**Kick-off: countertop electric meat grinder, size 12**

Small butchers and caterers want a grinder that stands on the counter, minces a batch between other jobs and fills sausages straight from the outlet. We plan 3,000 a year.

**Work**
- At least 120 kg/h of boned, chilled meat as medium mince, in runs of up to 25 minutes.
- Allow 30 N m at the auger for sinewy beef.
- It must take standard size 12 plates and knives: plate 69.9 mm across with a 9.9 mm bore, knife with a 12 mm square.
- It must fill casings of 28 to 32 mm.
- The feed tray holds 2 kg of cut meat.

**Place**
- With everything fitted and the tray over the machine, it takes at most 600 x 260 mm of counter, not counting the cord.
- A container 150 mm high must fit under the outlet.
- The tray's rim is at most 480 mm above the counter, so that a cook can press down on the pusher.
- Mass is at most 26 kg, since staff move it to clean.
- Supply is 230 V, 50 Hz, from a 13 A BS 1363 socket.

**Safety and hygiene**
- A hand must not reach the auger, with the tray on or off. Our rule is a round opening of at most 46 mm with at least 100 mm down to the auger, or at most 52 mm with at least 120 mm.
- 100 N on the pusher must not tip the machine, with a loaded tray in any position it can take.
- After a jam has cut the power, it stays off until someone resets it.
- Everything the meat touches comes off without tools and is washed hot.
- Meat juice must not reach the drive, and lubricant must not reach the meat.
- The housing is wiped down wet every day.

Processes, suppliers and the layout are open.

The designer's answer:

## What the meat asks of the drive

I assume that a third of the auger's swept volume is effective. Then 120 kg/h at 1.05 kg/l needs 343 l/h of sweep, or 34 ml a turn at 168 rpm. A 750 W four-pole motor gives 750 W / 147 rad/s = 5.1 N m at 1,400 rpm. Through 25:3, at an assumed efficiency of 0.82, that is 35 N m at the auger. I size the drive for this and check it at a stall of 75 N m.

The tipping case is 100 N on the pusher, 49 mm in front of the housing.

## Where a 10 kg motor should stand

The container under the outlet forces the auger up, here to 245 mm above the counter. That leaves room below the axis, and the motor goes there.

| Choice | Taken | Alternative | Why it loses |
|---|---|---|---|
| Reduction | Worm and wheel, centres 40.5 mm | One spur pair | A 17-tooth pinion needs 142 teeth; at module 2 that is 284 mm, over the 260 mm width |
| | | Two spur stages, motor in line | Less heat, but four gears, a third shaft and the motor at auger height |
| Motor's stance | Leaning 12° | Upright | The 135 mm motor would reach 108 mm from the middle; the wall's inside is at 108.8 mm |
| Feed opening | 44 mm throat, 100.5 mm deep | 52 mm, 120 mm deep | It fits, but lifts the tray 20 mm and makes the neck heavier |
| Head's fixing | Clamp screw with a knob | Bayonet | No tool either, but the neck must stop upright, so worn ramps cannot be turned further |

The smaller throat means that the cook cuts smaller pieces.

The motor stands 120 mm behind the front. About the front feet, 15 mm back, it holds down with 99 N x 0.105 m = 10.4 N m, while the pusher lifts with 100 N x 0.064 m = 6.4 N m. With the loaded tray swung forward, head and tray use up more than the difference, but housing and gear case make up for it.

## Worm, wheel and the heat they make

Three starts on 25 teeth give 8.33:1 and 168 rpm. Tooth force is 35 N m / 25.5 mm = 1.4 kN, which is also the worm's thrust. The worm sits on the motor's shaft, so the motor is ordered with a drive-end bearing located both ways for 3 kN. A stall gives 2.9 kN, too near that for an assumed torque, so the motor's maker must state its peak torque. Separate worm bearings would need a coupling, and only about 5 mm is free under the fan cowl.

The wheel is bronze and throated, so its teeth wrap round the worm. One tooth carries 1.4 kN over 2.9 x 15 mm, or 32 MPa, and 68 MPa at a stall.

The mesh loses about (42.5 - 35) N m x 17.6 rad/s = 132 W. The aluminium gear case has 14 fins in the motor fan's air, which enters through the bottom cover and leaves through six rear louvres. These open downward, and no live terminal lies right under them.

## Keeping the plate tight on the knife

The auger's pitch closes from 36 through 30 to 22 mm, which builds pressure. Its last turn sweeps about 34.5 ml. Eight ribs in the bore stop the meat turning with it, 0.5 mm clear of the flight.

The ring nut clamps nozzle flange, plate, knife, auger and thrust washer in series against the head's rear wall. The plate therefore must not bottom: it sits 1.5 mm off its recess floor and stands 2 mm proud of the head. The ring then clamps it with or without the nozzle, and wear can be followed up.

The pusher's collar stops on the tray with the tip 6.7 mm above the auger.

## Head off without tools, juice out of the gears

The head's 32 mm spigot plugs into a socket. An 8 mm pin, 31 mm off the axis, takes the torque: 35 N m / 31 mm = 1.1 kN, or 22 MPa in shear. The clamp screw's point drops 2 mm into a groove in the spigot. Two turns of M12 withdraw it 3.5 mm.

The auger's square tail slides out of the output shaft. At a stall its 13.8 mm square sees 75 N m / (0.208 x 13.8³ mm³) = 137 MPa in shear, and 304 yields at about 120 MPa, so the tail must get thicker or its steel stronger before release. Juice that creeps along it meets a lip seal and runs down a gutter in the socket to the outside, where it is seen and wiped away. The gears run in food-grade oil.

## A housing that wipes clean

The housing is 1.2 mm stainless sheet with welded, dressed seams. The shell is bent as one piece except for the lower left side, because a closed section would trap the press brake's ram.

The clamp screw passes through the bend between top and shoulder. Its 15 mm wide opening would leave 1.5 mm on either side of the 12 mm screw, enough for wiping water to reach the mains parts, so a rubber seal snaps into the shell there. The seal's bore is moulded at 11.5 mm and grips a plain shank, since water would creep along a thread. Two turns free the head, so the screw stays in its seal while the housing is wiped.

## Pieces and processes at 3,000 a year

| Pieces | Material | Process | What it asks |
|---|---|---|---|
| Shell, panels, cover | Stainless 304 | Laser, brake, TIG weld; louvres pressed | One thickness, 2 mm inside radii |
| Tray | Stainless 304 | Deep drawn | 60 mm corners, sloped walls |
| Head, auger, socket, ring nut | Stainless 304 | Investment cast, turned | Fillets, stock on fits |
| Gear case | Aluminium A380 | Die cast, bored | Draft, bores stepping down from one side |
| Output shaft | Stainless 420 | Turned, broached, ground | Grinding reliefs |
| Worm | 16MnCr5 | Turned, case-hardened | Lead-in chamfer |
| Wheel, bush | Phosphor bronze | Turned; wheel hobbed | Hub below the tooth root |
| Knife | Stainless 420 | Cast, hardened, ground | Stock on the cutting face |
| Plate | Stainless 420 | Turned, drilled, hardened, ground | Webs between holes |
| Nozzle, pusher | Polypropylene | Injection moulded | Even walls, draft |
| Knob | Bakelite | Moulded on its screw | Scoops open downward |
| Clamp screw's seal | NBR rubber | Compression moulded | Lips thin enough to fold through the opening |

## Bought parts

These are the motor with its fan, 6005 and 6203 bearings, lip seals, O-rings, breather, 25 µF capacitor, double-pole rocker, 6 A hand-reset cutout, cord with plug, and fasteners.

## Order of assembly

1. Weld and polish the housing, then fit and wire the electrics while it is empty.
2. Build wheel and bearings onto the shaft, slide it into the case and screw on the socket.
3. Turn the worm into mesh, bolt on the motor, fill with oil and fit the breather.
4. Lift the drive in from below and bolt it through front and top. Connect the motor, then fit cover, feet and the clamp screw's seal.
5. Plug in the head and clamp it. Load washer, auger, knife, plate, nozzle and ring, then tray and pusher.

## Check against the brief

| Target | Verdict |
|---|---|
| 120 kg/h | To be tested; estimate 122 kg/h with a third of the sweep effective |
| 25-minute runs | To be tested; motor rated for 30 minutes, case estimated at 80 °C by then |
| 30 N m | To be tested; 35 N m at the assumed efficiency of 0.82, and 0.71 is enough |
| Size 12 plates and knives | Met: recess 70.1 mm, stud 9.8 mm, square 11.8 mm |
| 28 to 32 mm casings | Met: nozzle 22 mm at the tip, under 27 mm for 86 mm |
| 2 kg in the tray | To be tested, heaped: about 2.3 l level (540 cm² halfway up x 4.4 cm, less the pusher), while 2 kg is 1.9 l before the gaps that cut pieces leave. If the heap spills, the tray's wall must rise |
| 600 x 260 mm | Met: 522 x 229 mm over nozzle, gland, tray and rocker |
| 150 mm under the outlet | Met: 180 mm under the ring's lobes |
| Tray rim 480 mm | Met: 419 mm |
| 26 kg | Met: about 23 kg |
| 13 A socket | Met: 5 A at full load |
| Hand guard | Met from above as drawn: 45.5 mm mouth (46 allowed), 44 mm throat, 100.5 mm to the auger (100 needed); the tolerances of neck and auger must keep within that 0.5 mm. Not met from the front with the plate off |
| No tipping at 100 N | To be tested; estimate 190 N, and 115 N with the loaded tray swung forward |
| Stays off after a jam | Met: hand-reset cutout |
| Strips without tools, hot wash | Met: knob and ring nut are turned by hand, and all that comes off is stainless steel, bronze, PP or PA6, which stand hot water |
| Juice and lubricant kept apart | To be tested |
| Wet wiping | Not met as drawn: water can get in round the rocker. With the splashproof no-volt switch below, to be tested there, at the clamp screw's seal and at the louvres |

To change before release (the model still has the latching rocker):
- The rocker latches, so the motor restarts when the supply returns after a power cut, perhaps with a hand in the opened head. A splashproof no-volt switch must replace it in every market; its cutout and its room beside the motor have to be worked out.
- With ring nut and plate off, a hand reaches the auger from the front, and the motor can still be switched on. The ring nut alone still leaves a 63 mm hole, so the machine needs an interlock that senses both ring nut and plate, which isn't designed yet.
- The auger's square tail would yield at a stall, so it must get thicker or its steel stronger.

Trade-offs I accept:
- The motor is a special build because of its thrust bearing.
- Only 0.5 mm of metal is left in the gear case between the clamp screw's passage and the end of one bolt's thread.

design.py (build123d, millimetres) builds the pieces and their assembly, and ends with product, the parts list, where each made piece names the folder of its shop programs. Its other words: bodies: what moves as one, the first standing still; joins: how the copies of a body hold; joints: a tree, each at 0 in the pose drawn; stops: copies that meet at the end of a range; couples: gears, screws, belts and cables; cables: drawn only; order: each copy with the way it comes from, and how far; show: about six seconds of the product at work; carries: the load of its use; yearly: how many are made in a year; spec: the ratings, loads, sizes and flows of such a product. Part 1 of 2:

FILE: design.py
"""Countertop electric meat grinder, size 12: 750 W motor, worm drive, auger at 168 rpm."""

from math import acos, asin, atan, atan2, cos, degrees, pi, radians, sin, sqrt, tan

from build123d import *


# Housing. Heights on it count from its underside.
WIDTH, LENGTH, HEIGHT = 220, 240, 280
EAVE, TOP_WIDTH, AXIS_H = 175, 104, 233
SHEET, BEND_R, SEAM_BEVEL = 1.2, 2, 0.7
SHOULDER = degrees(atan2(HEIGHT - EAVE, (WIDTH - TOP_WIDTH) / 2))
FLANGE = 26  # turned in under each side
SIDE_SEAM = 150  # butt weld in the left side, as a whole shell closes round the brake's ram
BOLT_R, BOLT_ANGLES, TOP_BOLTS = 49, (30, 150, 270), (13, 67)
WASHER, LOCK_M8 = (8.4, 16, 1.6), (8.1, 14.8, 2)
LOCK_M4, LOCK_M5, LOCK_M6 = (4.3, 8, 0.5), (5.1, 8.8, 1.6), (6.1, 9.9, 1.6)  # lock washers, pressed flat
KNOB_Y, KNOB_ANGLE, KNOB_HOLE, KNOB_SLOT = 19, 43, 15, 5
SCREW_SEAL_D, SCREW_SEAL_LIP = 26, 1.5  # closes the clamp screw's opening
SWITCH_Y, SWITCH_H, SWITCH_HOLE, ROCK = 176, 55, (30, 22), 12  # standard 30 x 22 rocker cutout
FOOT_H, FOOT_INSET = 11, 15
FOOT_WEB, FOOT_SLEEVE, FOOT_WASHER = 2, (5.5, 7), (5.3, 10, 1)  # the screw clamps the cover through a steel sleeve
FEET = [(s * (WIDTH / 2 - FOOT_INSET), y) for s in (1, -1) for y in (FOOT_INSET, LENGTH - FOOT_INSET)]
BASE = FOOT_H + SHEET
BOLT_HOLE, SCREW_HOLE, STUD_HOLE, CLINCH_D = 9, 5.5, 4.5, 6.4  # for M8, M5, M4 and an M5 clinch nut
COVER_INSET, VENT, VENT_PITCH, COVER_VENTS = 3, (60, 5), (75, 12), (2, 10)  # air inlet under the fan
LOUVRE, LOUVRE_MOUTH, LOUVRE_PITCH = (110, 15, 7), (96, 4.5), 20  # air outlet behind the gear case
LOUVRES = [(0, 140 + k * LOUVRE_PITCH) for k in range(6)]  # their lower edges
GLAND, CUTOUT, BRACKET = (30, 35), (80, 90), (-75, 45)  # on the rear panel; no terminal lies under a louvre
GLAND_HOLE, CUTOUT_HOLE, STUD_D = 16.5, 10.5, 4
BRACKET_W, BRACKET_LEG, BRACKET_SHELF, CAPACITOR_OUT = 44, 26, 46, 28
BRACKET_HOLES = [(-13, -16), (13, -16)]
BRACKET_STUDS = [(BRACKET[0] + x, BRACKET[1] + h) for x, h in BRACKET_HOLES]
EARTH_STUDS = [(-12, 35), (-30, 35)]  # for the cord and the motor's frame

# Worm gear, 3 : 25, in an oil bath
MODULE, STARTS, TEETH, PRESSURE, BACKLASH = 2, 3, 25, 20, 0.3
WORM_D, WORM_L, WORM_BORE, WORM_WASHER = 30, 32, 14, (5.5, 18, 2)
WORM_KEY, WORM_KEY_L, WORM_KEYWAY, MOTOR_KEYSEAT = 5, 20, 9.3, 4  # DIN 6885 keyway
WHEEL_W, WHEEL_L, WHEEL_HUB, WHEEL_BORE = 15, 28, 36, 20
WHEEL_R, HOB_R = 28.5, 20  # the rim beside the throat; the hob, whose oversize leaves a gap that draws the oil in
WHEEL_KEY, WHEEL_KEY_L, WHEEL_KEYWAY, KEYSEAT = 6, 25, 12.8, 6.5  # DIN 6885 keyway
LEAD_ANGLE = asin(STARTS * MODULE / WORM_D)
LEAD = pi * WORM_D * tan(LEAD_ANGLE)
FLANK = atan(tan(radians(PRESSURE)) / cos(LEAD_ANGLE))
WHEEL_D = TEETH * MODULE / cos(LEAD_ANGLE)
CENTRES = (WORM_D + WHEEL_D) / 2
WORM_TIP, WORM_ROOT, WHEEL_TIP = WORM_D / 2 + MODULE, WORM_D / 2 - 1.25 * MODULE, WHEEL_D / 2 + MODULE
WORM_GAP, THROAT_R = LEAD / STARTS / 2 - 2.5 * MODULE * tan(FLANK), CENTRES - WHEEL_TIP

# Drive. Its z runs forward along the auger's axis, from the housing's front face.
COLLAR_D, COLLAR_OUT = 80, 5
LEAN = 12  # the motor leans toward the middle of the housing
SEAT_Z, NOSE_Z, SLEEVE_D = -6, -25.5, 60
WORM_Z = -LENGTH // 2  # the motor hangs in the middle, where it outweighs head, tray and a hand on the pusher
SHAFT_Z, SEAL_Z, FRONT_BEARING_Z, REAR_BEARING_Z = -36, -42, -51, WORM_Z - 23
SEAL, FRONT_BEARING, REAR_BEARING = (25, 40, 7), (25, 47, 12), (17, 40, 12)  # lip seal, 6005 and 6203
SLEEVE_Z, CLIP_Z = FRONT_BEARING_Z - FRONT_BEARING[2], REAR_BEARING_Z - REAR_BEARING[2]
WHEEL_Z = WORM_Z + WHEEL_W / 2
KEY_Z, SPACER_L = WHEEL_Z - WHEEL_L / 2, WHEEL_Z - WHEEL_L - REAR_BEARING_Z
SHAFT_COLLAR, SPACER_BORE, SPACER_D = 30, WHEEL_BORE + 0.2, 24
CLIP_D, CLIP_W = 16.2, 1.1  # DIN 471 groove for a 17 mm shaft
SCREW_R, SCREW_ANGLES, COUNTERBORE = 34.5, (110, 230, 350), (9, 7)  # socket screws
CASE_WALL, DRAFT, CAST_R, BOSS_D, PAD_H = 4, 2, 1.5, 17, HEIGHT - SHEET - AXIS_H
BOLT_DRILL, BOLT_TAP, SCREW_DRILL, SCREW_TAP = 19.5, 17.5, 14.5, 12.5  # depths of the blind threads
FIN_T, FIN_W, FIN_REACH, FIN_PITCH, FIN_Z = 2, 50, 55, 11, -40  # cooling fins
WHEEL_ROOM, BREATHER_Z, BREATHER_H, BREATHER_D, BREATHER_PITCH = 58.5, -90, 38, 10, 1
DRAIN_W, DRAIN_DEPTH, DRAIN_FALL = 6, 2, 4  # the socket's gutter
WORM_ROOM, WORM_ROOF, MOTOR_FLANGE, MOTOR_PAD, ROOF_DRAFT = 21, 25, 104, 10, 1
MOTOR_D, MOTOR_L, MOTOR_DROP, MOTOR_NOSE, MOTOR_SEAL, TIE_L = 135, 150, 50, 20, (20, 30, 7), 150
MOTOR_PCD, MOTOR_SPIGOT = 115, (95, 3)  # a built-in motor, held by its four tie bolts
FAN_D, COWL_L = 96, 14
SLEEVE_RING, SLEEVE_GROOVE = (SLEEVE_D, 2), (63.1, -34, 2.7)  # O-ring, and its groove in the case: 20% squeeze
MOTOR_RING, MOTOR_GROOVE = (MOTOR_SPIGOT[0], 1.5), (99.2, 1.2)  # O-ring, and its recess: 20% squeeze
TAIL_D, TAIL_SQUARE, SQUARE_L, SQUARE_R, SQUARE_PILOT = 18, 14, 22, 1.5, (14.5, 26)
CENTRE_HOLE = 2.2  # depth, in the ends that run on the tailstock
PLAY, END_PLAY, TIGHT = 0.1, 0.3, 0.01  # off each shaft that runs or slides; along the bearings; on their k5 seats
FRONT_SEAT_Z = FRONT_BEARING_Z + END_PLAY  # the gear's thrust holds the shaft back, with the wheel centred on the worm

# Head. Its z runs forward from its rear face.
BARREL_D, BAND_D, BAND_Z = 76, 82, 99
NECK_Z, NECK_D, NECK_H, NECK_BLEND = 44, 64, 129, 5
NECK_COLLAR_D, NECK_FLARE, NECK_STEP = 73, 107, 117
SPIGOT_D, SPIGOT_L, BUSH_D, REAR_WALL = 32, 38, 22, 12
BUSH_L = SPIGOT_L + REAR_WALL - 0.5
GROOVE_D, GROOVE_W, GROOVE_Z = 28, 9, -COLLAR_OUT - KNOB_Y  # takes the clamp screw's point
PIN_D, PIN_L, PIN_OUT, PIN_R, PIN_SEAT = 8, 14, 6, 31, 8.5  # takes the auger's torque
BORE_D, RIBS, RIB_R, THROAT_D = 64, 8, 3, 44  # the throat is too narrow and deep for a hand
RING_THREAD, RING_PITCH, RELIEF_D, RELIEF_W, THREAD_Z = 85, 3, 81, 3.2, 107
PLATE_D, PLATE_BORE, KNIFE_SQUARE = 69.9, 9.9, 12  # size 12 standard for plates and knives
PLATE_T, PLATE_Z = 8, 118
HEAD_L = PLATE_Z + PLATE_T - 2  # the plate stands proud, so the ring clamps it with the nozzle on or off
RECESS_D, RECESS_Z = PLATE_D + 2 * PLAY, PLATE_Z - 1.5  # the plate bottoms only with the knife out, for stuffing
PLATE_HOLE, PLATE_RINGS = 6, ((12.5, 10), (20, 16), (27.5, 22))  # radius and count
NOTCH_W, NOTCH_R, PLATE_PIN, PLATE_PIN_Z = 5.5, 33.4, (5, 8), PLATE_Z + 2
THRUST_D, THRUST_T = 40, 2
AUGER_D, CORE_D, CREST, FLANK_SWEEP, DISC = 57, 24, 40, 100, 4
PITCHES = (36, 30, 22)  # one turn of each, closing up toward the knife
FLIGHT_WEB, FLIGHT_END = (-57, 37), (-105, 120)  # start and sweep, in degrees
KNIFE_D, KNIFE_HUB, KNIFE_H, KNIFE_ARMS, BLADE_H = 62, 21, 10, 4, 6
AUGER_Z, KNIFE_Z = REAR_WALL + THRUST_T, PLATE_Z - KNIFE_H
AUGER_L, JOURNAL_L = KNIFE_Z - AUGER_Z, AUGER_Z + SPIGOT_L + 1
TAIL_L, STUD_TIP = JOURNAL_L + SQUARE_L, KNIFE_H + PLATE_T + 2
STUD_THREAD, STUD_PITCH, STUD_L, STUD_TAP, STUD_DRILL = 14, 2, 22, 25, 29  # the knife's drag tightens it
STUD_COLLAR, STUD_SEAT, STUD_NECK, STUD_RELIEF = 20, 3, 11.4, 3.2
RING_Z, RING_L, RING_D, RING_HOLE, RING_LIP = 109, 25, 95, 63, 6
RING_CORE, RING_DEPTH = RING_THREAD - 5, 14  # bore as cast and length of the thread
LOBES, LOBE_D, LOBE_TIP, LOBE_WAIST, RING_POSE = 4, 129, 23, 99, 20
NOZZLE_L, NOZZLE_TIP, NOZZLE_BELL = 126, 22, 62
NOZZLE_FLANGE, NOZZLE_WALL = 69.5, 2

# Tray, pusher and knob.
TRAY_W, TRAY_L, TRAY_R, TRAY_H, TRAY_SHEET, TRAY_BACK = 222, 325, 60, 44, 1.2, 71
TRAY_RIM, TRAY_SLOPE, TRAY_LIP = 10, 11, 5
TUBE_D, TUBE_WALL, TUBE_L, TUBE_SEAT, TRAY_HOLE = 45, 1, 40, 45.5, 45.3
GRIP_D, GRIP_TOP, GRIP_L, GRIP_DOME, PUSHER_WALL = 42, 34, 88, 14, 2.5
RAM_D, RAM_TIP, RAM_L, RAM_COLLAR, RAM_COLLAR_H = 42, 39, 95, 58, 4.5
KNOB_D, KNOB_H, KNOB_OUT, KNOB_POSE = 58, 20, 87, -14
FLUTES, FLUTE_R, FLUTE_DEPTH, FLUTE_H = 6, 30, 3.5, 15
CLAMP_D, CLAMP_PITCH = 12, 1.75
POINT_D, POINT_L, CLAMP_THREAD, KNURL_L = 8.5, 3.5, 22, 12  # the thread ends short of the seal
CLAMP_L = KNOB_OUT - GROOVE_D / 2 + KNURL_L

# Radii of the seats, with their fits
SLEEVE_R, SPIGOT_R, BUSH_R = SLEEVE_D / 2 - 0.03, (SPIGOT_D - PLAY) / 2, BUSH_D / 2 + 0.025
FRONT_R, REAR_R, HUB_R = (FRONT_BEARING[0] + TIGHT) / 2, (REAR_BEARING[0] + TIGHT) / 2, WHEEL_BORE / 2 - 0.01
TAIL_R, STUD_R, COLLAR_R = (TAIL_D - PLAY) / 2, (PLATE_BORE - PLAY) / 2, (STUD_COLLAR - PLAY) / 2

# Half sections of the round pieces: (radius, z), and a corner radius where there is one.
SOCKET_OUT = [(SLEEVE_D / 2 - 1, SLEEVE_Z), (SLEEVE_R, SLEEVE_Z + 3), (SLEEVE_R, SEAT_Z), (COLLAR_D / 2, SEAT_Z),
              (COLLAR_D / 2, COLLAR_OUT - 0.5), (COLLAR_D / 2 - 0.5, COLLAR_OUT)]
SOCKET_IN = [(FRONT_BEARING[1] / 2 + 0.5, SLEEVE_Z), (FRONT_BEARING[1] / 2, SLEEVE_Z + 1),
             (FRONT_BEARING[1] / 2, FRONT_SEAT_Z), (SEAL[1] / 2 + 0.5, FRONT_SEAT_Z),
             (SEAL[1] / 2, FRONT_SEAT_Z + 1), (SEAL[1] / 2, SEAL_Z), (SPIGOT_D / 2, SEAL_Z), (SPIGOT_D / 2, COLLAR_OUT)]
SHAFT_FRONT = [(SEAL[0] / 2 - 0.7, SHAFT_Z), (FRONT_R, SHAFT_Z - 2), (FRONT_R, SLEEVE_Z), (SHAFT_COLLAR / 2, SLEEVE_Z)]
SHAFT_REAR = [(REAR_BEARING[0] / 2 - 0.5, CLIP_Z - 4), (REAR_R, CLIP_Z - 3), (REAR_R, REAR_BEARING_Z + 1),
              (HUB_R, REAR_BEARING_Z + 1), (HUB_R, WHEEL_Z), (SHAFT_COLLAR / 2, WHEEL_Z)]
WHEEL_OUT = [(WHEEL_R - 0.5, WHEEL_W / 2), (WHEEL_R, WHEEL_W / 2 - 0.5), (WHEEL_R, 0.5 - WHEEL_W / 2),
             (WHEEL_R - 0.5, -WHEEL_W / 2), (WHEEL_HUB / 2, -WHEEL_W / 2), (WHEEL_HUB / 2, WHEEL_W / 2 - WHEEL_L)]
WORM_OUT = [(WORM_ROOT - 0.5, WORM_L / 2), (WORM_TIP, WORM_L / 2 - 2), (WORM_TIP, -WORM_L / 2)]
HEAD_REAR = [(SPIGOT_D / 2 - 1.5, -SPIGOT_L), (SPIGOT_R, 3 - SPIGOT_L), (SPIGOT_R, 0), (BARREL_D / 2 - 1, 0), (BARREL_D / 2, 1)]
HEAD_BAND = [(BARREL_D / 2, BAND_Z - 4, 4), (BAND_D / 2, BAND_Z, 3), (BAND_D / 2, THREAD_Z)]
HEAD_NOSE = [(RELIEF_D / 2, THREAD_Z), (RELIEF_D / 2, THREAD_Z + RELIEF_W), (RING_THREAD / 2, THREAD_Z + RELIEF_W),
             (RING_THREAD / 2, HEAD_L - 2), (RELIEF_D / 2, HEAD_L)]
HEAD_RECESS = [(RECESS_D / 2 + 0.5, HEAD_L), (RECESS_D / 2, HEAD_L - 0.5), (RECESS_D / 2, RECESS_Z), (BORE_D / 2, RECESS_Z)]
BUSH_OUT = [(BUSH_D / 2 - 0.5, BUSH_L), (BUSH_R, BUSH_L - 1.5), (BUSH_R, 0)]
AUGER_TAIL = [(TAIL_D / 2 - 3, -TAIL_L), (TAIL_R, 3 - TAIL_L), (TAIL_R, 0), (AUGER_D / 2, 0)]
STUD_FRONT = [(STUD_R - 1, STUD_TIP), (STUD_R, STUD_TIP - 1), (STUD_R, KNIFE_H - 2), (7, KNIFE_H - 2), (7.5, KNIFE_H - 2.5), (7.5, 0)]
STUD_REAR = [(STUD_NECK / 2, -STUD_L), (STUD_THREAD / 2, 1 - STUD_L), (STUD_THREAD / 2, -STUD_SEAT - STUD_RELIEF),
             (STUD_NECK / 2, -STUD_SEAT - STUD_RELIEF), (STUD_NECK / 2, -STUD_SEAT), (COLLAR_R, -STUD_SEAT), (COLLAR_R, 0)]
RING_IN = [(RING_THREAD / 2 + 1, 0), (RING_THREAD / 2, 1), (RING_THREAD / 2, RING_DEPTH), (RING_THREAD / 2 + 0.5, RING_DEPTH),
           (RING_THREAD / 2 + 0.5, RING_L - RING_LIP), (RING_HOLE / 2, RING_L - RING_LIP)]
CLAMP_OUT = [(POINT_D / 2 - 0.5, 0), (POINT_D / 2, 0.5), (POINT_D / 2, POINT_L - 1), (CLAMP_D / 2, POINT_L), (CLAMP_D / 2, CLAMP_L)]

# The output shaft's grooves (d, z, width) for the circlip and the grinding wheel's run-out
REAR_GROOVES = [(CLIP_D, CLIP_Z - CLIP_W, CLIP_W), (WHEEL_BORE - 0.6, WHEEL_Z - CLIP_W, CLIP_W),
                (REAR_BEARING[0] - 0.6, REAR_BEARING_Z - 1, 2)]
FRONT_GROOVE = (FRONT_BEARING[0] - 0.6, SLEEVE_Z, 2)

UP = (Align.CENTER, Align.CENTER, Align.MIN)
DOWN = (Align.CENTER, Align.CENTER, Align.MAX)


def polar(radius, angle):
    return radius * cos(radians(angle)), radius * sin(radians(angle))


def outline(points, plane=Plane.XY):
    """A closed outline; a third number rounds that corner."""
    with BuildSketch(plane) as sketch:
        Polygon(*[p[:2] for p in points], align=None)
        for x, y, radius in (p for p in points if len(p) == 3):
            fillet(sketch.vertices().sort_by_distance((x, y, 0))[0], radius)
    return sketch.sketch


def turn(points, mode=Mode.ADD):
    """Revolves a half section about z."""
    revolve(outline(points, Plane.XZ), Axis.Z, mode=mode)


def turned(points):
    with BuildPart() as part:
        turn(points)
    return part.part


def to_axis(points, radius=0):
    """Closes a half section on the axis, or on a bore."""
    return [(radius, points[0][1]), *points, (radius, points[-1][1])]


def drill(places, d, depth, thread=0, thread_depth=0):
    """Drilled holes with their points, down each place's -z; tapped if a thread is given."""
    with Locations(*places):
        Cylinder(d / 2, depth, align=DOWN, mode=Mode.SUBTRACT)
        with Locations((0, 0, -depth)):
            Cone(0, d / 2, 0.3 * d, align=DOWN, mode=Mode.SUBTRACT)
        if thread:
            Cylinder(thread / 2, thread_depth, align=DOWN, mode=Mode.SUBTRACT)


def ring(bore, outside, height):
    with BuildPart() as part:
        Cylinder(outside / 2, height, align=UP)
        Hole(bore / 2)
    return part.part


def groove(d, z, width):
    add(Pos(0, 0, z) * ring(d, d + 5, width), mode=Mode.SUBTRACT)


def square(size, z, length):
    """Four flats on a shaft, for a square hole of that size."""
    with BuildSketch(Plane.XY.offset(z)) as flats:
        Circle(size)
        Rectangle(size - 2 * PLAY, size - 2 * PLAY, mode=Mode.SUBTRACT)
    extrude(flats.sketch, length, mode=Mode.SUBTRACT)


def gable(foot_radius=(BEND_R + SHEET,)):
    """The housing's cross section."""
    half = [(WIDTH / 2, 0, *foot_radius), (WIDTH / 2, EAVE, BEND_R + SHEET), (TOP_WIDTH / 2, HEIGHT, BEND_R + SHEET)]
    return outline(half + [(-x, *rest) for x, *rest in reversed(half)])


def wrap(mode):
    """Top, shoulders, sides and flanges; mode takes the left side away."""
    with BuildPart() as part:
        with BuildSketch(Plane.XZ):
            add(gable())
            offset(amount=-SHEET, mode=Mode.SUBTRACT)
            Rectangle(WIDTH - 2 * FLANGE, 4 * SHEET, mode=Mode.SUBTRACT)
            Rectangle(WIDTH, 2 * SIDE_SEAM, align=(Align.MAX, Align.CENTER), mode=mode)
        extrude(amount=2 * SHEET - LENGTH)
        with Locations(*[(x, y - SHEET) for x, y in FEET]):
            Hole(CLINCH_D / 2, 2 * SHEET)
    return part.part


def make_shell():
    with BuildPart() as part:
        add(wrap(Mode.SUBTRACT))
        with Locations(*[(0, y - SHEET, HEIGHT) for y in TOP_BOLTS]):
            Hole(BOLT_HOLE / 2, 2 * SHEET)
        with Locations((WIDTH / 2, SWITCH_Y - SHEET, SWITCH_H)):
            Box(4 * SHEET, *SWITCH_HOLE, mode=Mode.SUBTRACT)
        # The clamp screw's opening runs right through the bend.
        outer = BEND_R + SHEET
        bend = Pos(TOP_WIDTH / 2 - outer * tan(radians(SHOULDER / 2)), KNOB_Y - SHEET, HEIGHT - outer)
        with Locations(bend * Pos(-KNOB_SLOT, 0), bend * Rot(0, SHOULDER, 0)):
            Cylinder(KNOB_HOLE / 2, 2 * outer, align=UP, mode=Mode.SUBTRACT)
        between = outline([(-KNOB_SLOT, 0), (0, 0), polar(2 * outer, 90 - SHOULDER), (-KNOB_SLOT, 2 * outer)], Plane.XZ)
        extrude(bend * between, KNOB_HOLE / 2, both=True, mode=Mode.SUBTRACT)
    return part.part


def make_side_panel():
    return wrap(Mode.INTERSECT)


def end_panel():
    """Outside face on z = 0; the welded seam is dressed to a bevel."""
    with BuildPart() as part:
        extrude(gable(()), SHEET, dir=(0, 0, -1))
        chamfer(part.edges().group_by(Axis.Z)[-1].sort_by(Axis.Y)[1:], SEAM_BEVEL)
    return part.part


def make_front_panel():
    with BuildPart() as part:
        add(end_panel())
        with Locations((0, AXIS_H)):
            Hole(COLLAR_D / 2 + 0.4)
            with Locations(*[polar(BOLT_R, a) for a in BOLT_ANGLES]):
                Hole(BOLT_HOLE / 2)
    return part.part

def louvred(panel):
    """Presses the hoods out of a sheet whose outside face is z = 0."""
    length, width, height = LOUVRE
    with BuildPart() as hood:
        extrude(outline([(0, 0), (height / 2, height), (width, 0)], Plane.YZ), length / 2, both=True)
        extrude(outline([(-length / 2, 0), (0, length / 2), (length / 2, 0)], Plane.XZ), width, both=True, mode=Mode.INTERSECT)
        with Locations((0, width / 2)):
            field = Box(length + 6, width + 4, 5, align=DOWN)
        fillet([e for e in hood.edges() if e.center().Z > 0.1], 2 * SHEET)
        fillet(hood.faces().filter_by(Plane.XY).sort_by(Axis.Z)[-1].inner_wires()[0].edges(), SHEET)
        offset(amount=-SHEET, openings=[f for f in hood.faces() if f.center().Z < -1], kind=Kind.INTERSECTION)
    with BuildPart() as part:
        add(panel)
        with Locations(*LOUVRES):
            add(field, mode=Mode.SUBTRACT)
            add(hood.part)
    return part.part


REAR_HOLES = [(-x, h, d) for places, d in (([GLAND], GLAND_HOLE), ([CUTOUT], CUTOUT_HOLE), (EARTH_STUDS + BRACKET_STUDS, STUD_D))
              for x, h in places]


def make_rear_panel():
    """The louvres open downward, so water runs off them and nothing pushed in can point at the wiring below."""
    with BuildPart() as part:
        add(louvred(end_panel()))
        with Locations(*LOUVRES):
            Box(*LOUVRE_MOUTH, 2 * LOUVRE[2], align=(Align.CENTER, Align.MIN, Align.CENTER), mode=Mode.SUBTRACT)
        for x, h, d in REAR_HOLES:
            with Locations((x, h)):
                Hole(d / 2)
    return part.part

def make_bottom_cover():
    with BuildPart() as part:
        with BuildSketch():
            with Locations((0, LENGTH / 2)):
                RectangleRounded(WIDTH - 2 * COVER_INSET, LENGTH - 2 * SHEET, 4)
            with Locations((0, -WORM_Z)), GridLocations(*VENT_PITCH, *COVER_VENTS):
                SlotOverall(*VENT, mode=Mode.SUBTRACT)
            with Locations(*FEET):
                Circle(SCREW_HOLE / 2, mode=Mode.SUBTRACT)
        extrude(amount=SHEET)
    return part.part


def make_capacitor_bracket():
    """Lies on the rear panel at z = 0, with the top of its shelf at y = 0."""
    with BuildPart() as part:
        section = [(-BRACKET_LEG, 0), (0, 0, BEND_R + SHEET), (0, BRACKET_SHELF), (-SHEET, BRACKET_SHELF),
                   (-SHEET, SHEET, BEND_R), (-BRACKET_LEG, SHEET)]
        extrude(outline(section, Plane.YZ), BRACKET_W / 2, both=True)
        with Locations(*BRACKET_HOLES):
            Hole(STUD_HOLE / 2)
        with Locations(Pos(0, 0, CAPACITOR_OUT) * Rot(90, 0, 0)):
            Hole(BOLT_HOLE / 2)
    return part.part


def make_foot():
    with BuildPart() as part:
        turn([(6, 0), (9, 0, 2), (12, FOOT_H), (0, FOOT_H), (0, FOOT_H - FOOT_WEB), (5.5, FOOT_H - FOOT_WEB)])
        Hole(FOOT_SLEEVE[1] / 2)
    return part.part


# The gear case has the worm upright, so what is level in the housing leans here. Its holes, rooms and faces
LEVEL = Rot(0, 0, LEAN)
CLAMP_AXIS = Pos(0, 0, -KNOB_Y) * Rot(0, 0, KNOB_ANGLE) * Rot(0, 90, 0)
MOTOR_FACE = Pos(CENTRES, -MOTOR_DROP, WORM_Z) * Rot(-90, 0, 0)
UNDERSIDE = MOTOR_FACE * Rot(180, 0, 0)
FRONT_HOLES = [LEVEL * Pos(*polar(BOLT_R, a), -SHEET) for a in BOLT_ANGLES]
TOP_HOLES = [LEVEL * Pos(0, PAD_H, -y) * Rot(-90, 0, 0) for y in TOP_BOLTS]
OIL_HOLE = LEVEL * Pos(0, BREATHER_H, BREATHER_Z) * Rot(-90, 0, 0)
SCREW_HOLES = [LEVEL * Pos(*polar(SCREW_R, a), SEAT_Z) for a in SCREW_ANGLES]
TIE_BOLTS = [polar(MOTOR_PCD / 2, a) for a in range(45, 360, 90)]
CASE_ROOM = [(SLEEVE_D / 2 - 0.3, 0), (WHEEL_ROOM / 2 - 1, WORM_Z - 13, 2), (REAR_BEARING[1] / 2 - 0.3, REAR_BEARING_Z + 1),
             (REAR_BEARING[1] / 2 - 0.5, CLIP_Z + 0.5), (17, CLIP_Z + 0.5), (16.5, CLIP_Z - 6, 1.5)]
CASE_BORES = [(WHEEL_ROOM, WORM_Z - WHEEL_W / 2 - 2), (SLEEVE_D, SLEEVE_Z - 1), (REAR_BEARING[1], CLIP_Z)]
NOSE_BACK = [(SLEEVE_D / 2 + CASE_WALL, NOSE_Z), (BOLT_R + 11, NOSE_Z + 1.5)]
FLANGE_ROOF = [(-20, -100), *[(x, MOTOR_PAD - MOTOR_DROP - abs(x) * tan(radians(ROOF_DRAFT))) for x in (-20, -0.5, 100)],
               (100, -100)]


def face_pads(stock=0):
    with Locations(*TOP_HOLES, OIL_HOLE), Locations((0, 0, stock)):
        Cylinder(BOSS_D / 2 + 2.5, 10, align=UP, mode=Mode.SUBTRACT)


def gear_case_casting(stock=0.5):
    """Parted at x = 0; slides form the nose with the main bore, the motor's flange with the worm's room, and the top bosses."""
    barrel, cap, tower = SLEEVE_D / 2 + CASE_WALL, REAR_BEARING[1] / 2 + CASE_WALL, WORM_ROOM + CASE_WALL
    with BuildPart() as part:
        # Motor flange and the tower round the worm.
        with BuildSketch(Plane(MOTOR_FACE).offset(MOTOR_PAD + 1)):
            Circle(MOTOR_FLANGE / 2)
            with Locations(*TIE_BOLTS):
                Circle(7)
            offset(amount=3)
            offset(amount=-3)
        extrude(amount=-MOTOR_PAD - 1 - stock, taper=DRAFT)
        extrude(outline(FLANGE_ROOF), LENGTH, both=True, mode=Mode.INTERSECT)
        side = [(MOTOR_PAD - 3 - MOTOR_DROP, tower + 0.5), (WORM_ROOF + CASE_WALL + 1, tower + 0.5, 13)]
        side += [(y, -z, *r) for y, z, *r in reversed(side)]
        extrude(outline(side, Plane.YZ.shift_origin((0, 0, WORM_Z))), CENTRES + tower, dir=(1, 0, 0), taper=1)
        fillet([e for e in part.edges() if abs(e.center().X - CENTRES - tower) < 0.01 and e.center().Y > -barrel], 11)
        fillet([e for e in part.edges() if e.is_interior and e.center().X > 1], CAST_R)
        # Barrel, and the nose with a lug for each bolt and screw.
        turn([(0, NOSE_Z), (barrel, NOSE_Z), (barrel - 1, WORM_Z - 16, 6), (cap, REAR_BEARING_Z - 3, 3),
              (cap, CLIP_Z - 9, 6), (0, CLIP_Z - 10)])
        with BuildSketch(Plane.XY.offset(NOSE_Z)):
            Circle(barrel + 1)
            for reach, width, angles in ((BOLT_R, BOSS_D, BOLT_ANGLES), (SCREW_R, 11, SCREW_ANGLES)):
                for a in angles:
                    SlotCenterPoint(polar(reach / 2, a + LEAN), polar(reach, a + LEAN), 7)
                    with Locations(polar(reach, a + LEAN)):
                        Circle(width / 2)
            offset(amount=3)
            offset(amount=-3)
        extrude(amount=stock - SHEET - NOSE_Z, taper=1)
        turn([*NOSE_BACK, (NOSE_BACK[1][0], NOSE_Z - 1)], Mode.SUBTRACT)
        # Fins down the barrel's left side, and on its right as far as the tower.
        for side, end in ((-1, WORM_Z - FIN_PITCH), (1, WORM_Z + tower)):
            with BuildSketch(Plane.YZ.offset(side * FIN_REACH)), Locations(*[(0, z) for z in range(FIN_Z, end, -FIN_PITCH)]):
                SlotOverall(FIN_W, FIN_T)
            extrude(amount=FIN_REACH, dir=(-side, 0, 0), taper=-DRAFT)
            fillet(part.edges(Select.NEW), 1)
        # Bosses for the top bolts and the breather.
        for place in (*TOP_HOLES, OIL_HOLE):
            with Locations(place * Pos(0, 0, -6) * Rot(0, LEAN, 0)):
                Cone(BOSS_D / 2 + 0.3, BOSS_D / 2 - 0.5, 24)
                fillet(part.edges(Select.NEW).sort_by(Axis.Z)[0], CAST_R)
                Cone(1.4, 2.1, 15, mode=Mode.SUBTRACT)
        face_pads(stock)
        # Cored seats and holes.
        for places, d, depth in (([Pos()], COLLAR_D, -SEAT_Z), (FRONT_HOLES, 6, BOLT_DRILL), (SCREW_HOLES, 3.9, SCREW_TAP),
                                 ([UNDERSIDE * Pos(p) for p in TIE_BOLTS], 4.5, MOTOR_PAD - 2),
                                 ([UNDERSIDE], MOTOR_SPIGOT[0] - 0.5, MOTOR_SPIGOT[1] + 2.5)):
            with Locations(*places), Locations((0, 0, stock)):
                Cone(d / 2 - depth * tan(radians(DRAFT)), d / 2, depth, align=DOWN, mode=Mode.SUBTRACT)
        fillet(part.edges(Select.LAST).filter_by(GeomType.CIRCLE).sort_by(Axis.Y)[-1], 0.6)
        turn(to_axis(CASE_ROOM), Mode.SUBTRACT)
        add(worm_room(), mode=Mode.SUBTRACT)
    return part.part


def worm_room():
    with BuildPart() as part:
        with BuildSketch(Plane(MOTOR_FACE)), Locations((WORM_ROOM, 0)):
            RectangleRounded(CENTRES + WORM_ROOM - CASE_WALL, 2 * WORM_ROOM, 9, align=(Align.MAX, Align.CENTER))
        extrude(amount=MOTOR_DROP + WORM_ROOF, taper=1)
        fillet(part.edges().group_by(Axis.Y)[-1], 7)
    return part.part


def make_gear_case():
    with BuildPart() as part:
        add(gear_case_casting())
        split(bisect_by=Plane(FRONT_HOLES[0]), keep=Keep.BOTTOM)
        face_pads()
        for d, floor in ((COLLAR_D + 1, SEAT_Z), *CASE_BORES):
            Hole(d / 2, -floor)
        with Locations((0, 0, SLEEVE_GROOVE[1])):
            Cylinder(SLEEVE_GROOVE[0] / 2, SLEEVE_GROOVE[2], align=UP, mode=Mode.SUBTRACT)
        drill(FRONT_HOLES, 6.8, BOLT_DRILL, 8, BOLT_TAP)
        drill(SCREW_HOLES, 4.2, SCREW_DRILL, 5, SCREW_TAP)
        with Locations(*TOP_HOLES):
            Hole(8 / 2, 20)
        with Locations(OIL_HOLE):
            Hole(BREATHER_D / 2, 12)
        with Locations(LEVEL * CLAMP_AXIS):
            Cylinder((CLAMP_D + 1) / 2, KNOB_OUT, align=UP, mode=Mode.SUBTRACT)
        with Locations(MOTOR_FACE):
            Box(MOTOR_PCD, MOTOR_PCD, 2, align=DOWN, mode=Mode.SUBTRACT)
            Hole(MOTOR_SPIGOT[0] / 2, MOTOR_SPIGOT[1] + 0.5)
            Hole(MOTOR_GROOVE[0] / 2, MOTOR_GROOVE[1])
            with Locations(*TIE_BOLTS):
                Hole(6 / 2, MOTOR_PAD + 2)
    return part.part


def drain():
    """A gutter for the juice that creeps along the auger's tail: it falls from the seal to the mouth and down the collar."""
    floor, rear, front = -SPIGOT_D / 2 - DRAIN_DEPTH, SEAL_Z - 3, COLLAR_OUT - DRAIN_DEPTH
    side = [(0, rear), (floor, rear), (floor - DRAIN_FALL, front, 2), (-COLLAR_D, front), (-COLLAR_D, front + 6), (0, front + 6)]
    with BuildPart() as part:
        extrude(outline(side, Plane.YZ), DRAIN_W / 2, both=True)
        fillet(part.edges().filter_by(Plane.YZ), CAST_R)
    return part.part


def make_socket():
    with BuildPart() as part:
        turn(SOCKET_OUT + SOCKET_IN[::-1])
        add(drain(), mode=Mode.SUBTRACT)
        with Locations(*[(*polar(SCREW_R, a), COLLAR_OUT) for a in SCREW_ANGLES]):
            CounterBoreHole(SCREW_HOLE / 2, COUNTERBORE[0] / 2, COUNTERBORE[1])
        with Locations((0, PIN_R, COLLAR_OUT)):
            Hole(PIN_SEAT / 2, PIN_OUT + 1)
        with Locations(CLAMP_AXIS):
            Cylinder(CLAMP_D / 2, SLEEVE_D, align=UP, mode=Mode.SUBTRACT)
    return part.part


def make_output_shaft():
    with BuildPart() as part:
        turn(to_axis(SHAFT_FRONT + SHAFT_REAR[::-1]))
        for sizes in (*REAR_GROOVES, FRONT_GROOVE):
            groove(*sizes)
        drill([(0, 0, SHAFT_Z)], *SQUARE_PILOT)
        with BuildSketch(Plane.XY.offset(SHAFT_Z)):
            RectangleRounded(TAIL_SQUARE, TAIL_SQUARE, SQUARE_R)
        extrude(amount=-SQUARE_L, mode=Mode.SUBTRACT)
        add(Pos(KEYSEAT, 0, KEY_Z) * make_key(WHEEL_KEY, WHEEL_KEY_L), mode=Mode.SUBTRACT)
    return part.part


def keyed_bore(d, width, top):
    Hole(d / 2)
    Box(top, width, 100, align=(Align.MIN, Align.CENTER, Align.CENTER), mode=Mode.SUBTRACT)


def hob_rise(z):
    """How far the hob's arc has risen at z from the wheel's middle plane."""
    return HOB_R - sqrt(HOB_R ** 2 - z ** 2)


def wheel_gap(z):
    """The involute gap between two teeth at z: it turns with the right-hand helix, and rises with the hob's arc."""
    base, root = WHEEL_D / 2 * cos(FLANK), WHEEL_D / 2 - 1.25 * MODULE + hob_rise(z)
    half_gap = pi / 2 / TEETH + (BACKLASH - 2 * hob_rise(z) * tan(FLANK)) / WHEEL_D - tan(FLANK) + FLANK
    radii = [root + (WHEEL_R + 0.3 - root) * k / 6 for k in range(7)]
    rolls = [acos(min(base / r, 1)) for r in radii]
    points = [polar(r, degrees(half_gap + tan(roll) - roll)) for r, roll in zip(radii, rolls)]
    a, b = (Edge.make_spline([(x, side * y) for x, y in points], parameters=range(7)) for side in (1, -1))
    gap = Wire([a, Edge.make_line(a @ 1, b @ 1), b, Edge.make_line(b @ 0, a @ 0)])
    return Pos(0, 0, z) * Rot(0, 0, degrees(z * tan(LEAD_ANGLE) / (WHEEL_D / 2))) * gap


def make_worm_wheel():
    """Throated and plunge-hobbed: the teeth wrap round the worm and bear across their face."""
    gap = Solid.make_loft([wheel_gap(k * (WHEEL_W + 1) / 4) for k in range(-2, 3)])
    with BuildPart() as part:
        turn(to_axis(WHEEL_OUT))
        Torus(CENTRES, THROAT_R, mode=Mode.SUBTRACT)
        with PolarLocations(0, TEETH, 180 / TEETH):
            add(gap, mode=Mode.SUBTRACT)
        keyed_bore(WHEEL_BORE, WHEEL_KEY, WHEEL_KEYWAY)
    return part.part


def make_spacer():
    return ring(SPACER_BORE, SPACER_D, SPACER_L)


def make_worm():
    """Three right-hand starts with straight flanks, polished after hardening instead of ground"""
    out = WORM_TIP + 0.3
    mouth = WORM_GAP / 2 + (out - WORM_ROOT) * tan(FLANK)
    section = outline([(WORM_ROOT, -WORM_GAP / 2), (out, -mouth), (out, mouth), (WORM_ROOT, WORM_GAP / 2)], Plane.XZ)
    channel = sweep(section, Helix(LEAD, LEAD, WORM_D / 2), is_frenet=True)
    with BuildPart() as part:
        turn(to_axis(WORM_OUT))
        for turns in (-1, 0):
            for start in range(STARTS):
                add(Pos(0, 0, turns * LEAD) * Rot(0, 0, 180 + start * 360 / STARTS) * channel, mode=Mode.SUBTRACT)
        keyed_bore(WORM_BORE, WORM_KEY, WORM_KEYWAY)
    return part.part


def make_clamp_screw():
    """M12 with a dog point and a plain shank for the seal; its other end is knurled into the knob."""
    with BuildPart() as part:
        turn([(0, CENTRE_HOLE), (CENTRE_HOLE * tan(pi / 6), 0), *CLAMP_OUT, (0, CLAMP_L)])
    return part.part


def make_screw_seal():
    """Follows the shell's bend, with a groove for the opening's edge. Drawn stretched onto the screw; moulded with an 11.5 mm bore."""
    with BuildPart() as part:
        with BuildSketch(Plane.XZ):
            add(gable())
            offset(amount=SCREW_SEAL_LIP)
            offset(amount=-SHEET - 2 * SCREW_SEAL_LIP, mode=Mode.SUBTRACT)
        extrude(amount=-2 * KNOB_Y)
        with Locations(Pos(0, -SHEET, AXIS_H) * Rot(90, 0, 0) * CLAMP_AXIS):
            Cylinder(SCREW_SEAL_D / 2, KNOB_OUT, align=UP, mode=Mode.INTERSECT)
            Cylinder(CLAMP_D / 2, KNOB_OUT, align=UP, mode=Mode.SUBTRACT)
        add(make_shell(), mode=Mode.SUBTRACT)
    return part.part


def make_knob():
    # Dished, with scoops that end under its round rim; cored out from below
    scoop = turned(to_axis([(FLUTE_R, 0), (FLUTE_R - 1, FLUTE_H, 8)]))
    with BuildPart() as part:
        turn([(0, KNURL_L), (CLAMP_D / 2, KNURL_L), (CLAMP_D / 2, 0), (11, 0), (12, 12, 2), (21, 14, 3), (22, 0),
              (KNOB_D / 2 - 0.3, 0), (KNOB_D / 2, FLUTE_H), (KNOB_D / 2 - 0.1, KNOB_H + 1.5, 5), (11, KNOB_H - 2.5, 20),
              (0, KNOB_H - 2.5)])
        with PolarLocations(KNOB_D / 2 - FLUTE_DEPTH + FLUTE_R, FLUTES):
            add(scoop, mode=Mode.SUBTRACT)
    return part.part


NECK_AXIS = Pos(0, 0, NECK_Z) * Rot(-90, 0, 0)
PIN_HOLE, PLATE_PIN_HOLE = Pos(0, PIN_R) * Rot(180, 0, 0), Pos(0, RING_THREAD / 2, PLATE_PIN_Z) * Rot(-90, 0, 0)


def head_body(section):
    """The barrel, with the neck blended into it."""
    collar = NECK_COLLAR_D / 2
    neck = [(NECK_D / 2, 0), (NECK_D / 2, NECK_FLARE, 4), (collar, NECK_FLARE + 6, 4), (collar, NECK_STEP),
            (collar + 0.5, NECK_STEP + 0.5), (collar + 0.5, NECK_H, 1.5)]
    with BuildPart() as part:
        turn(to_axis(section))
        add(NECK_AXIS * turned(to_axis(neck)))
        fillet(part.edges(Select.NEW), NECK_BLEND)
    return part.part

def head_bore():
    """The room for the auger; straight ribs keep the meat from turning with it."""
    with BuildPart() as part:
        turn(to_axis([(BORE_D / 2, REAR_WALL, 1), (BORE_D / 2, HEAD_L + 1)]))
        with PolarLocations(BORE_D / 2, RIBS, 180 / RIBS):
            Cylinder(RIB_R, KNIFE_Z, align=UP, mode=Mode.SUBTRACT)
    return part.part


def make_head():
    with BuildPart() as part:
        add(head_body(HEAD_REAR + HEAD_BAND + HEAD_NOSE))
        add(head_bore(), mode=Mode.SUBTRACT)
        turn(to_axis(HEAD_RECESS), Mode.SUBTRACT)
        Hole(BUSH_D / 2)
        groove(GROOVE_D, GROOVE_Z - GROOVE_W / 2, GROOVE_W)
        with Locations(NECK_AXIS * Pos(0, 0, NECK_H)):
            Hole(THROAT_D / 2, NECK_H)
            Hole(TUBE_SEAT / 2, TUBE_L)
        drill([PIN_HOLE], PIN_D, PIN_L - PIN_OUT + 0.5)
        with Locations(PLATE_PIN_HOLE):
            Hole(PLATE_PIN[0] / 2, (RING_THREAD - BORE_D) / 2)
    return part.part


def make_bush():
    """A press fit with a knurled band, since the head is washed hot."""
    return turned(to_axis(BUSH_OUT, TAIL_D / 2))


def make_thrust_washer():
    return ring(TAIL_D + 1, THRUST_D, THRUST_T)

def auger_flights(stock=0):
    """A left-hand flight with a round-bottomed channel: one cam-shaped section, twisted."""
    with BuildSketch() as section:
        with BuildLine():
            foot = CREST / 2 + FLANK_SWEEP
            core = CenterArc((0, 0), CORE_D / 2, foot, 360 - 2 * foot)
            flank = TangentArc(core @ 1, polar(AUGER_D / 2 + 0.5, -CREST / 2), tangent=core % 1)
            mirror(flank, Plane.XZ)
            CenterArc((0, 0), AUGER_D / 2 + 0.5, -CREST / 2, CREST)
        make_face()
        with Locations(Rot(0, 0, 180)):
            Circle(AUGER_D / 2 + stock, mode=Mode.INTERSECT)
    with BuildPart() as part:
        z = DISC
        for pitch in PITCHES:
            add(Pos(0, 0, z) * Solid.extrude_linear_with_rotation(section.face(), (0, 0, 0), (0, 0, pitch), -360))
            z += pitch
        # It leaves the disc without a crevice, and ends at the nose without a feather edge.
        web = to_axis([(AUGER_D / 2 - 0.5, DISC), (AUGER_D / 2 - 0.5, DISC + 3.8)])
        revolve(outline(web, Plane.XZ.rotated((0, 0, FLIGHT_WEB[0]))), Axis.Z, FLIGHT_WEB[1])
        end = to_axis([(AUGER_D, z - 7), (AUGER_D, z + 1)], 8)
        revolve(outline(end, Plane.XZ.rotated((0, 0, FLIGHT_END[0]))), Axis.Z, FLIGHT_END[1], mode=Mode.SUBTRACT)
        turn(to_axis([(CORE_D / 2 + 1, z - 7.5), (CORE_D / 2 + 1, AUGER_L + 2 * stock)]))
    return part.part


def make_auger():
    with BuildPart() as part:
        turn([(0, CENTRE_HOLE - TAIL_L), (CENTRE_HOLE * tan(pi / 6), -TAIL_L), *AUGER_TAIL, (AUGER_D / 2, DISC), (0, DISC)])
        square(TAIL_SQUARE, -JOURNAL_L, -SQUARE_L)
        add(auger_flights())
        drill([(0, 0, AUGER_L)], STUD_THREAD - STUD_PITCH, STUD_DRILL, STUD_THREAD, STUD_TAP)
        with Locations((0, 0, AUGER_L)):
            Hole(STUD_COLLAR / 2, STUD_SEAT)
    return part.part


def make_knife_stud():
    with BuildPart() as part:
        turn(to_axis(STUD_FRONT + STUD_REAR[::-1]))
        square(KNIFE_SQUARE, 0, KNIFE_H)
    return part.part


def make_knife(stock=0):
    """Four sickle arms. Each is bevelled back from its leading edge, which lies on the plate."""
    with BuildPart() as arm:
        for z, lead in ((KNIFE_H - BLADE_H, -1), (KNIFE_H + stock, BLADE_H - 2 + stock * (BLADE_H - 1) / BLADE_H)):
            with BuildSketch(Plane.XY.offset(z)):
                with BuildLine():
                    edge = SagittaArc((6, lead), (KNIFE_D / 2 + 1, lead + 2), -1.5)
                    back = SagittaArc((6, -6), (KNIFE_D / 2 + 1, -1), -2)
                    Line(edge @ 0, back @ 0)
                    Line(edge @ 1, back @ 1)
                make_face()
        loft()
    with BuildPart() as part:
        Cylinder(KNIFE_HUB / 2, KNIFE_H + stock, align=UP)
        with PolarLocations(0, KNIFE_ARMS):
            add(arm.part)
        fillet([e for e in part.edges(Select.NEW) if e.center().Z < KNIFE_H - 1], 0.8)
        Cylinder(KNIFE_D / 2, 4 * KNIFE_H, mode=Mode.INTERSECT)
        with BuildSketch():
            RectangleRounded(KNIFE_SQUARE - 2 * stock, KNIFE_SQUARE - 2 * stock, SQUARE_R)
        extrude(amount=2 * KNIFE_H, mode=Mode.SUBTRACT)
    return part.part


PLATE_HOLES = [polar(r, 90 + (k + 0.5) * 360 / count) for r, count in PLATE_RINGS for k in range(count)]


def make_cutting_plate():
    with BuildPart() as part:
        with BuildSketch():
            Circle(PLATE_D / 2)
            Circle(PLATE_BORE / 2, mode=Mode.SUBTRACT)
            with Locations(*PLATE_HOLES):
                Circle(PLATE_HOLE / 2, mode=Mode.SUBTRACT)
            SlotCenterPoint((0, NOTCH_R + NOTCH_W), (0, NOTCH_R), NOTCH_W, mode=Mode.SUBTRACT)
        extrude(amount=PLATE_T)
    return part.part


def ring_nut_casting():
    with BuildPart() as part:
        with BuildSketch(Plane.XY.offset(RING_L)) as lobes:
            with BuildLine():
                for a in range(0, 360, 360 // LOBES):
                    tip = CenterArc((0, 0), LOBE_D / 2, a - LOBE_TIP / 2, LOBE_TIP)
                    ThreePointArc(tip @ 1, polar(LOBE_WAIST / 2, a + 180 / LOBES), polar(LOBE_D / 2, a + 360 / LOBES - LOBE_TIP / 2))
            make_face()
            fillet(lobes.vertices(), 4)
            Circle(RING_HOLE / 2, mode=Mode.SUBTRACT)
        extrude(amount=-RING_LIP)
        fillet(part.edges().group_by(Axis.Z)[-1], 1.2)
        fillet(part.faces().sort_by(Axis.Z)[0].outer_wire().edges(), 0.6)
        lip = RING_L - RING_LIP
        turn([(RING_HOLE / 2, lip), (RING_HOLE / 2, lip - 0.5), (RING_CORE / 2, lip - 0.5, 0.8), (RING_CORE / 2, -1),
              (RING_D / 2, -1, 2.5), (RING_D / 2, lip, 1), (RING_D / 2 + 1.2, lip), (RING_D / 2, lip + 1)])
    return part.part


def make_ring_nut():
    with BuildPart() as part:
        add(ring_nut_casting())
        split(bisect_by=Plane.XY)
        turn(to_axis(RING_IN), Mode.SUBTRACT)
    return part.part


def make_nozzle():
    bell, tip, wall = NOZZLE_BELL / 2, NOZZLE_TIP / 2, NOZZLE_WALL
    outside = [(bell, wall), (bell - 1, 7.5, 8), (tip + 2.5, 28, 35), (tip, NOZZLE_L, 0.6)]
    inside = [(tip - 1.5, NOZZLE_L), (tip + 2.5 - wall, 27.3, 35 + wall), (bell - 1 - wall, 6.7, 8 - wall), (bell - wall + 0.3, 0, 2)]
    with BuildPart() as part:
        turn([(NOZZLE_FLANGE / 2, 0), (NOZZLE_FLANGE / 2, wall), *outside, *inside])
    return part.part


# The middle of the tray's sheet, from the floor to the turned-down lip, outward from a corner's centre.
TRAY_WALL = [(10, 0), (TRAY_R - TRAY_RIM - TRAY_SLOPE, 0, 12), (TRAY_R - TRAY_RIM, TRAY_H, 3.5),
             (TRAY_R - TRAY_LIP, TRAY_H, 6), (TRAY_R + TRAY_LIP, TRAY_H - TRAY_LIP)]


def pan(wall, trim):
    """A flat floor with a wall swept round it; the trimmed edge is polished round."""
    with BuildLine() as line:
        Polyline([p[:2] for p in wall])
        for x, y, radius in (p for p in wall if len(p) == 3):
            fillet(line.vertices().sort_by_distance((x, y, 0))[0], radius)
    with BuildPart() as part:
        with BuildSketch() as floor:
            RectangleRounded(TRAY_W, TRAY_L, TRAY_R)
            offset(amount=wall[0][0] - TRAY_R)
        extrude(amount=TRAY_SHEET)
        with BuildSketch(Plane.XZ.shift_origin((TRAY_W / 2 - TRAY_R, 0, TRAY_SHEET / 2))) as section:
            trace(line.edges(), TRAY_SHEET)
            Rectangle(2 * trim, 4 * TRAY_H, mode=Mode.INTERSECT)
            fillet(section.vertices().sort_by(Axis.X)[-2:], 0.3)
        sweep(path=floor.wire())
    return part.part


def make_tray():
    with BuildPart() as part:
        add(pan(TRAY_WALL, TRAY_R))
        with Locations((0, -TRAY_BACK)):
            Hole(TRAY_HOLE / 2)
    return part.part


def make_tray_tube():
    return ring(TUBE_D - 2 * TUBE_WALL, TUBE_D, TUBE_L)


def make_pusher_ram():
    """A cup whose collar lies on the tray at z = 0, which keeps it off the auger."""
    top, tip, wall = RAM_D / 2, RAM_TIP / 2, PUSHER_WALL
    collar = [(RAM_COLLAR / 2, 0, 1), (RAM_COLLAR / 2, RAM_COLLAR_H), (GRIP_D / 2, RAM_COLLAR_H), (GRIP_D / 2, wall)]
    with BuildPart() as part:
        turn(to_axis([(tip, -RAM_L, 4), (top, 0), *collar, (top - wall, wall), (tip - wall, wall - RAM_L, 4 - wall)]))
    return part.part


def make_pusher_grip():
    """A domed cup, welded into the ram's collar so that the hollow pusher is sealed."""
    foot, top, wall = GRIP_D / 2, GRIP_TOP / 2, PUSHER_WALL
    with BuildPart() as part:
        turn(to_axis([(foot, 0), (top, GRIP_L, GRIP_DOME)]))
        turn(to_axis([(foot - wall, 0), (top - wall, GRIP_L - wall, GRIP_DOME - wall)]), Mode.SUBTRACT)
    return part.part


# Bought parts.
def shank(d, length):
    return [(d / 2 - 0.6, -length), (d / 2, 0.6 - length), (d / 2, 0)]


def make_screw(d, length, head_d, head_h, key, rounding=0.5):
    """A cap or button head with its hexagon socket."""
    with BuildPart() as part:
        turn(to_axis([*shank(d, length), (head_d / 2, 0), (head_d / 2, head_h, rounding)]))
        with BuildSketch(Plane.XY.offset(head_h)):
            RegularPolygon(key / 2, 6, major_radius=False)
        extrude(amount=-0.55 * head_h, mode=Mode.SUBTRACT)
    return part.part


def make_breather():
    """The floor of its key socket is the sintered filter, which passes air and holds back oil mist and water."""
    with BuildPart() as part:
        add(make_screw(BREATHER_D, 8, 14, 4.5, 5))
        Cylinder(4 / 2, 8, align=DOWN, mode=Mode.SUBTRACT)
    return part.part


def make_nut(d, flats, height):
    with BuildPart() as part:
        with BuildSketch():
            RegularPolygon(flats / 2, 6, major_radius=False)
        extrude(amount=height)
        chamfered = [(0.49 * flats, 0), (0.6 * flats, 0.08 * flats), (0.6 * flats, height - 0.08 * flats), (0.49 * flats, height)]
        turn(to_axis(chamfered, d / 2), Mode.INTERSECT)
    return part.part


def make_bolt(d, length, flats, head_h):
    with BuildPart() as part:
        add(make_nut(0, flats, head_h))
        turn(to_axis(shank(d, length)))
    return part.part


def make_split_ring(bore, outside, height, gap=1):
    with BuildPart() as part:
        add(ring(bore, outside, height))
        Box(outside, gap, 4 * height, align=(Align.MIN, Align.CENTER, Align.CENTER), mode=Mode.SUBTRACT)
    return part.part


def make_o_ring(bore, cord):
    return Torus((bore + cord) / 2, cord / 2)


def make_pin(d, length):
    with BuildPart() as part:
        Cylinder(d / 2, length, align=UP)
        chamfer(part.edges().filter_by(GeomType.CIRCLE), d / 10)
    return part.part


def make_key(width, length):
    with BuildPart() as part:
        with BuildSketch(Plane.YZ):
            SlotOverall(length, width, rotation=90)
        extrude(amount=width)
    return part.part


# The electric parts inside the housing have usual catalogue sizes
MOTOR_TERMINALS = [(x, MOTOR_D / 2 + 6, -95) for x in (24, 12, 0, -12, -24)]  # live, neutral, earth, and two for the capacitor


def make_motor():
    """The mounting face is z = 0. Air goes in at the cowl, up through ducts, and out under the gear case"""
    with BuildPart() as part:
        spigot = MOTOR_SPIGOT[0] / 2 - 0.02
        nose = [(spigot, 0), (spigot, MOTOR_SPIGOT[1]), (19, MOTOR_SPIGOT[1]), (19, MOTOR_NOSE)]
        turn(to_axis([(MOTOR_D / 2, -MOTOR_L, 5), (MOTOR_D / 2, 0, 5), *nose], MOTOR_SEAL[0] / 2 + 0.05))
        add(Pos(0, 0, -MOTOR_L - COWL_L) * ring(FAN_D + 3, FAN_D + 5, COWL_L))
        with Locations((0, 0, MOTOR_NOSE)):
            Hole(MOTOR_SEAL[1] / 2, MOTOR_SEAL[2])
        with Locations(Pos(0, 0, -MOTOR_L) * Rot(180, 0, 0)), Locations(*TIE_BOLTS):
            CounterBoreHole(6.6 / 2, 12 / 2, MOTOR_L + MOTOR_PAD - TIE_L)
        with Locations((0, 0, -12)), PolarLocations(36, 8, 22.5):
            Cylinder(12, MOTOR_L, align=DOWN, mode=Mode.SUBTRACT)
            Box(MOTOR_D, 18, 22, align=(Align.MIN, Align.CENTER, Align.MAX), mode=Mode.SUBTRACT)
        with Locations(MOTOR_TERMINALS[2]), Locations((0, 6)):
            Box(62, 22, 18, align=(Align.CENTER, Align.MAX, Align.MIN))
    return part.part


def make_motor_shaft():
    """Keyed 14 mm shaft end with an M5 centre hole; the fan sits on the other end."""
    shoulder, end, fan = MOTOR_DROP - WORM_L / 2, MOTOR_DROP + WORM_L / 2 - 1, -MOTOR_L - COWL_L / 2
    with BuildPart() as part:
        turn(to_axis([(18, fan - 6), (18, fan + 6), (MOTOR_SEAL[0] / 2, fan + 6), (MOTOR_SEAL[0] / 2, shoulder),
                      (WORM_BORE / 2 - 0.01, shoulder), (WORM_BORE / 2 - 0.01, end)]))
        with Locations((0, 0, fan)), PolarLocations(FAN_D / 2 - 18, 7):
            Box(34, 16, 1.5, rotation=(30, 0, 0))
        drill([(0, 0, end)], 4.2, 18, 5, 15)
        add(Pos(MOTOR_KEYSEAT, 0, MOTOR_DROP) * make_key(WORM_KEY, WORM_KEY_L), mode=Mode.SUBTRACT)
    return part.part


def tabs(tips, length):
    """6.3 mm spade terminals, for fully insulated receptacles."""
    with Locations(*tips):
        Box(0.8, 6.3, abs(length), align=DOWN if length > 0 else UP)


SWITCH_TABS = [(x, y, -27) for y in (5.5, -5.5) for x in (10, 0)]  # in and out of each pole
CUTOUT_TABS = [(-8, 0, 40), (8, 0, 40)]
CAPACITOR_L, LUG_T = 73, 1.2
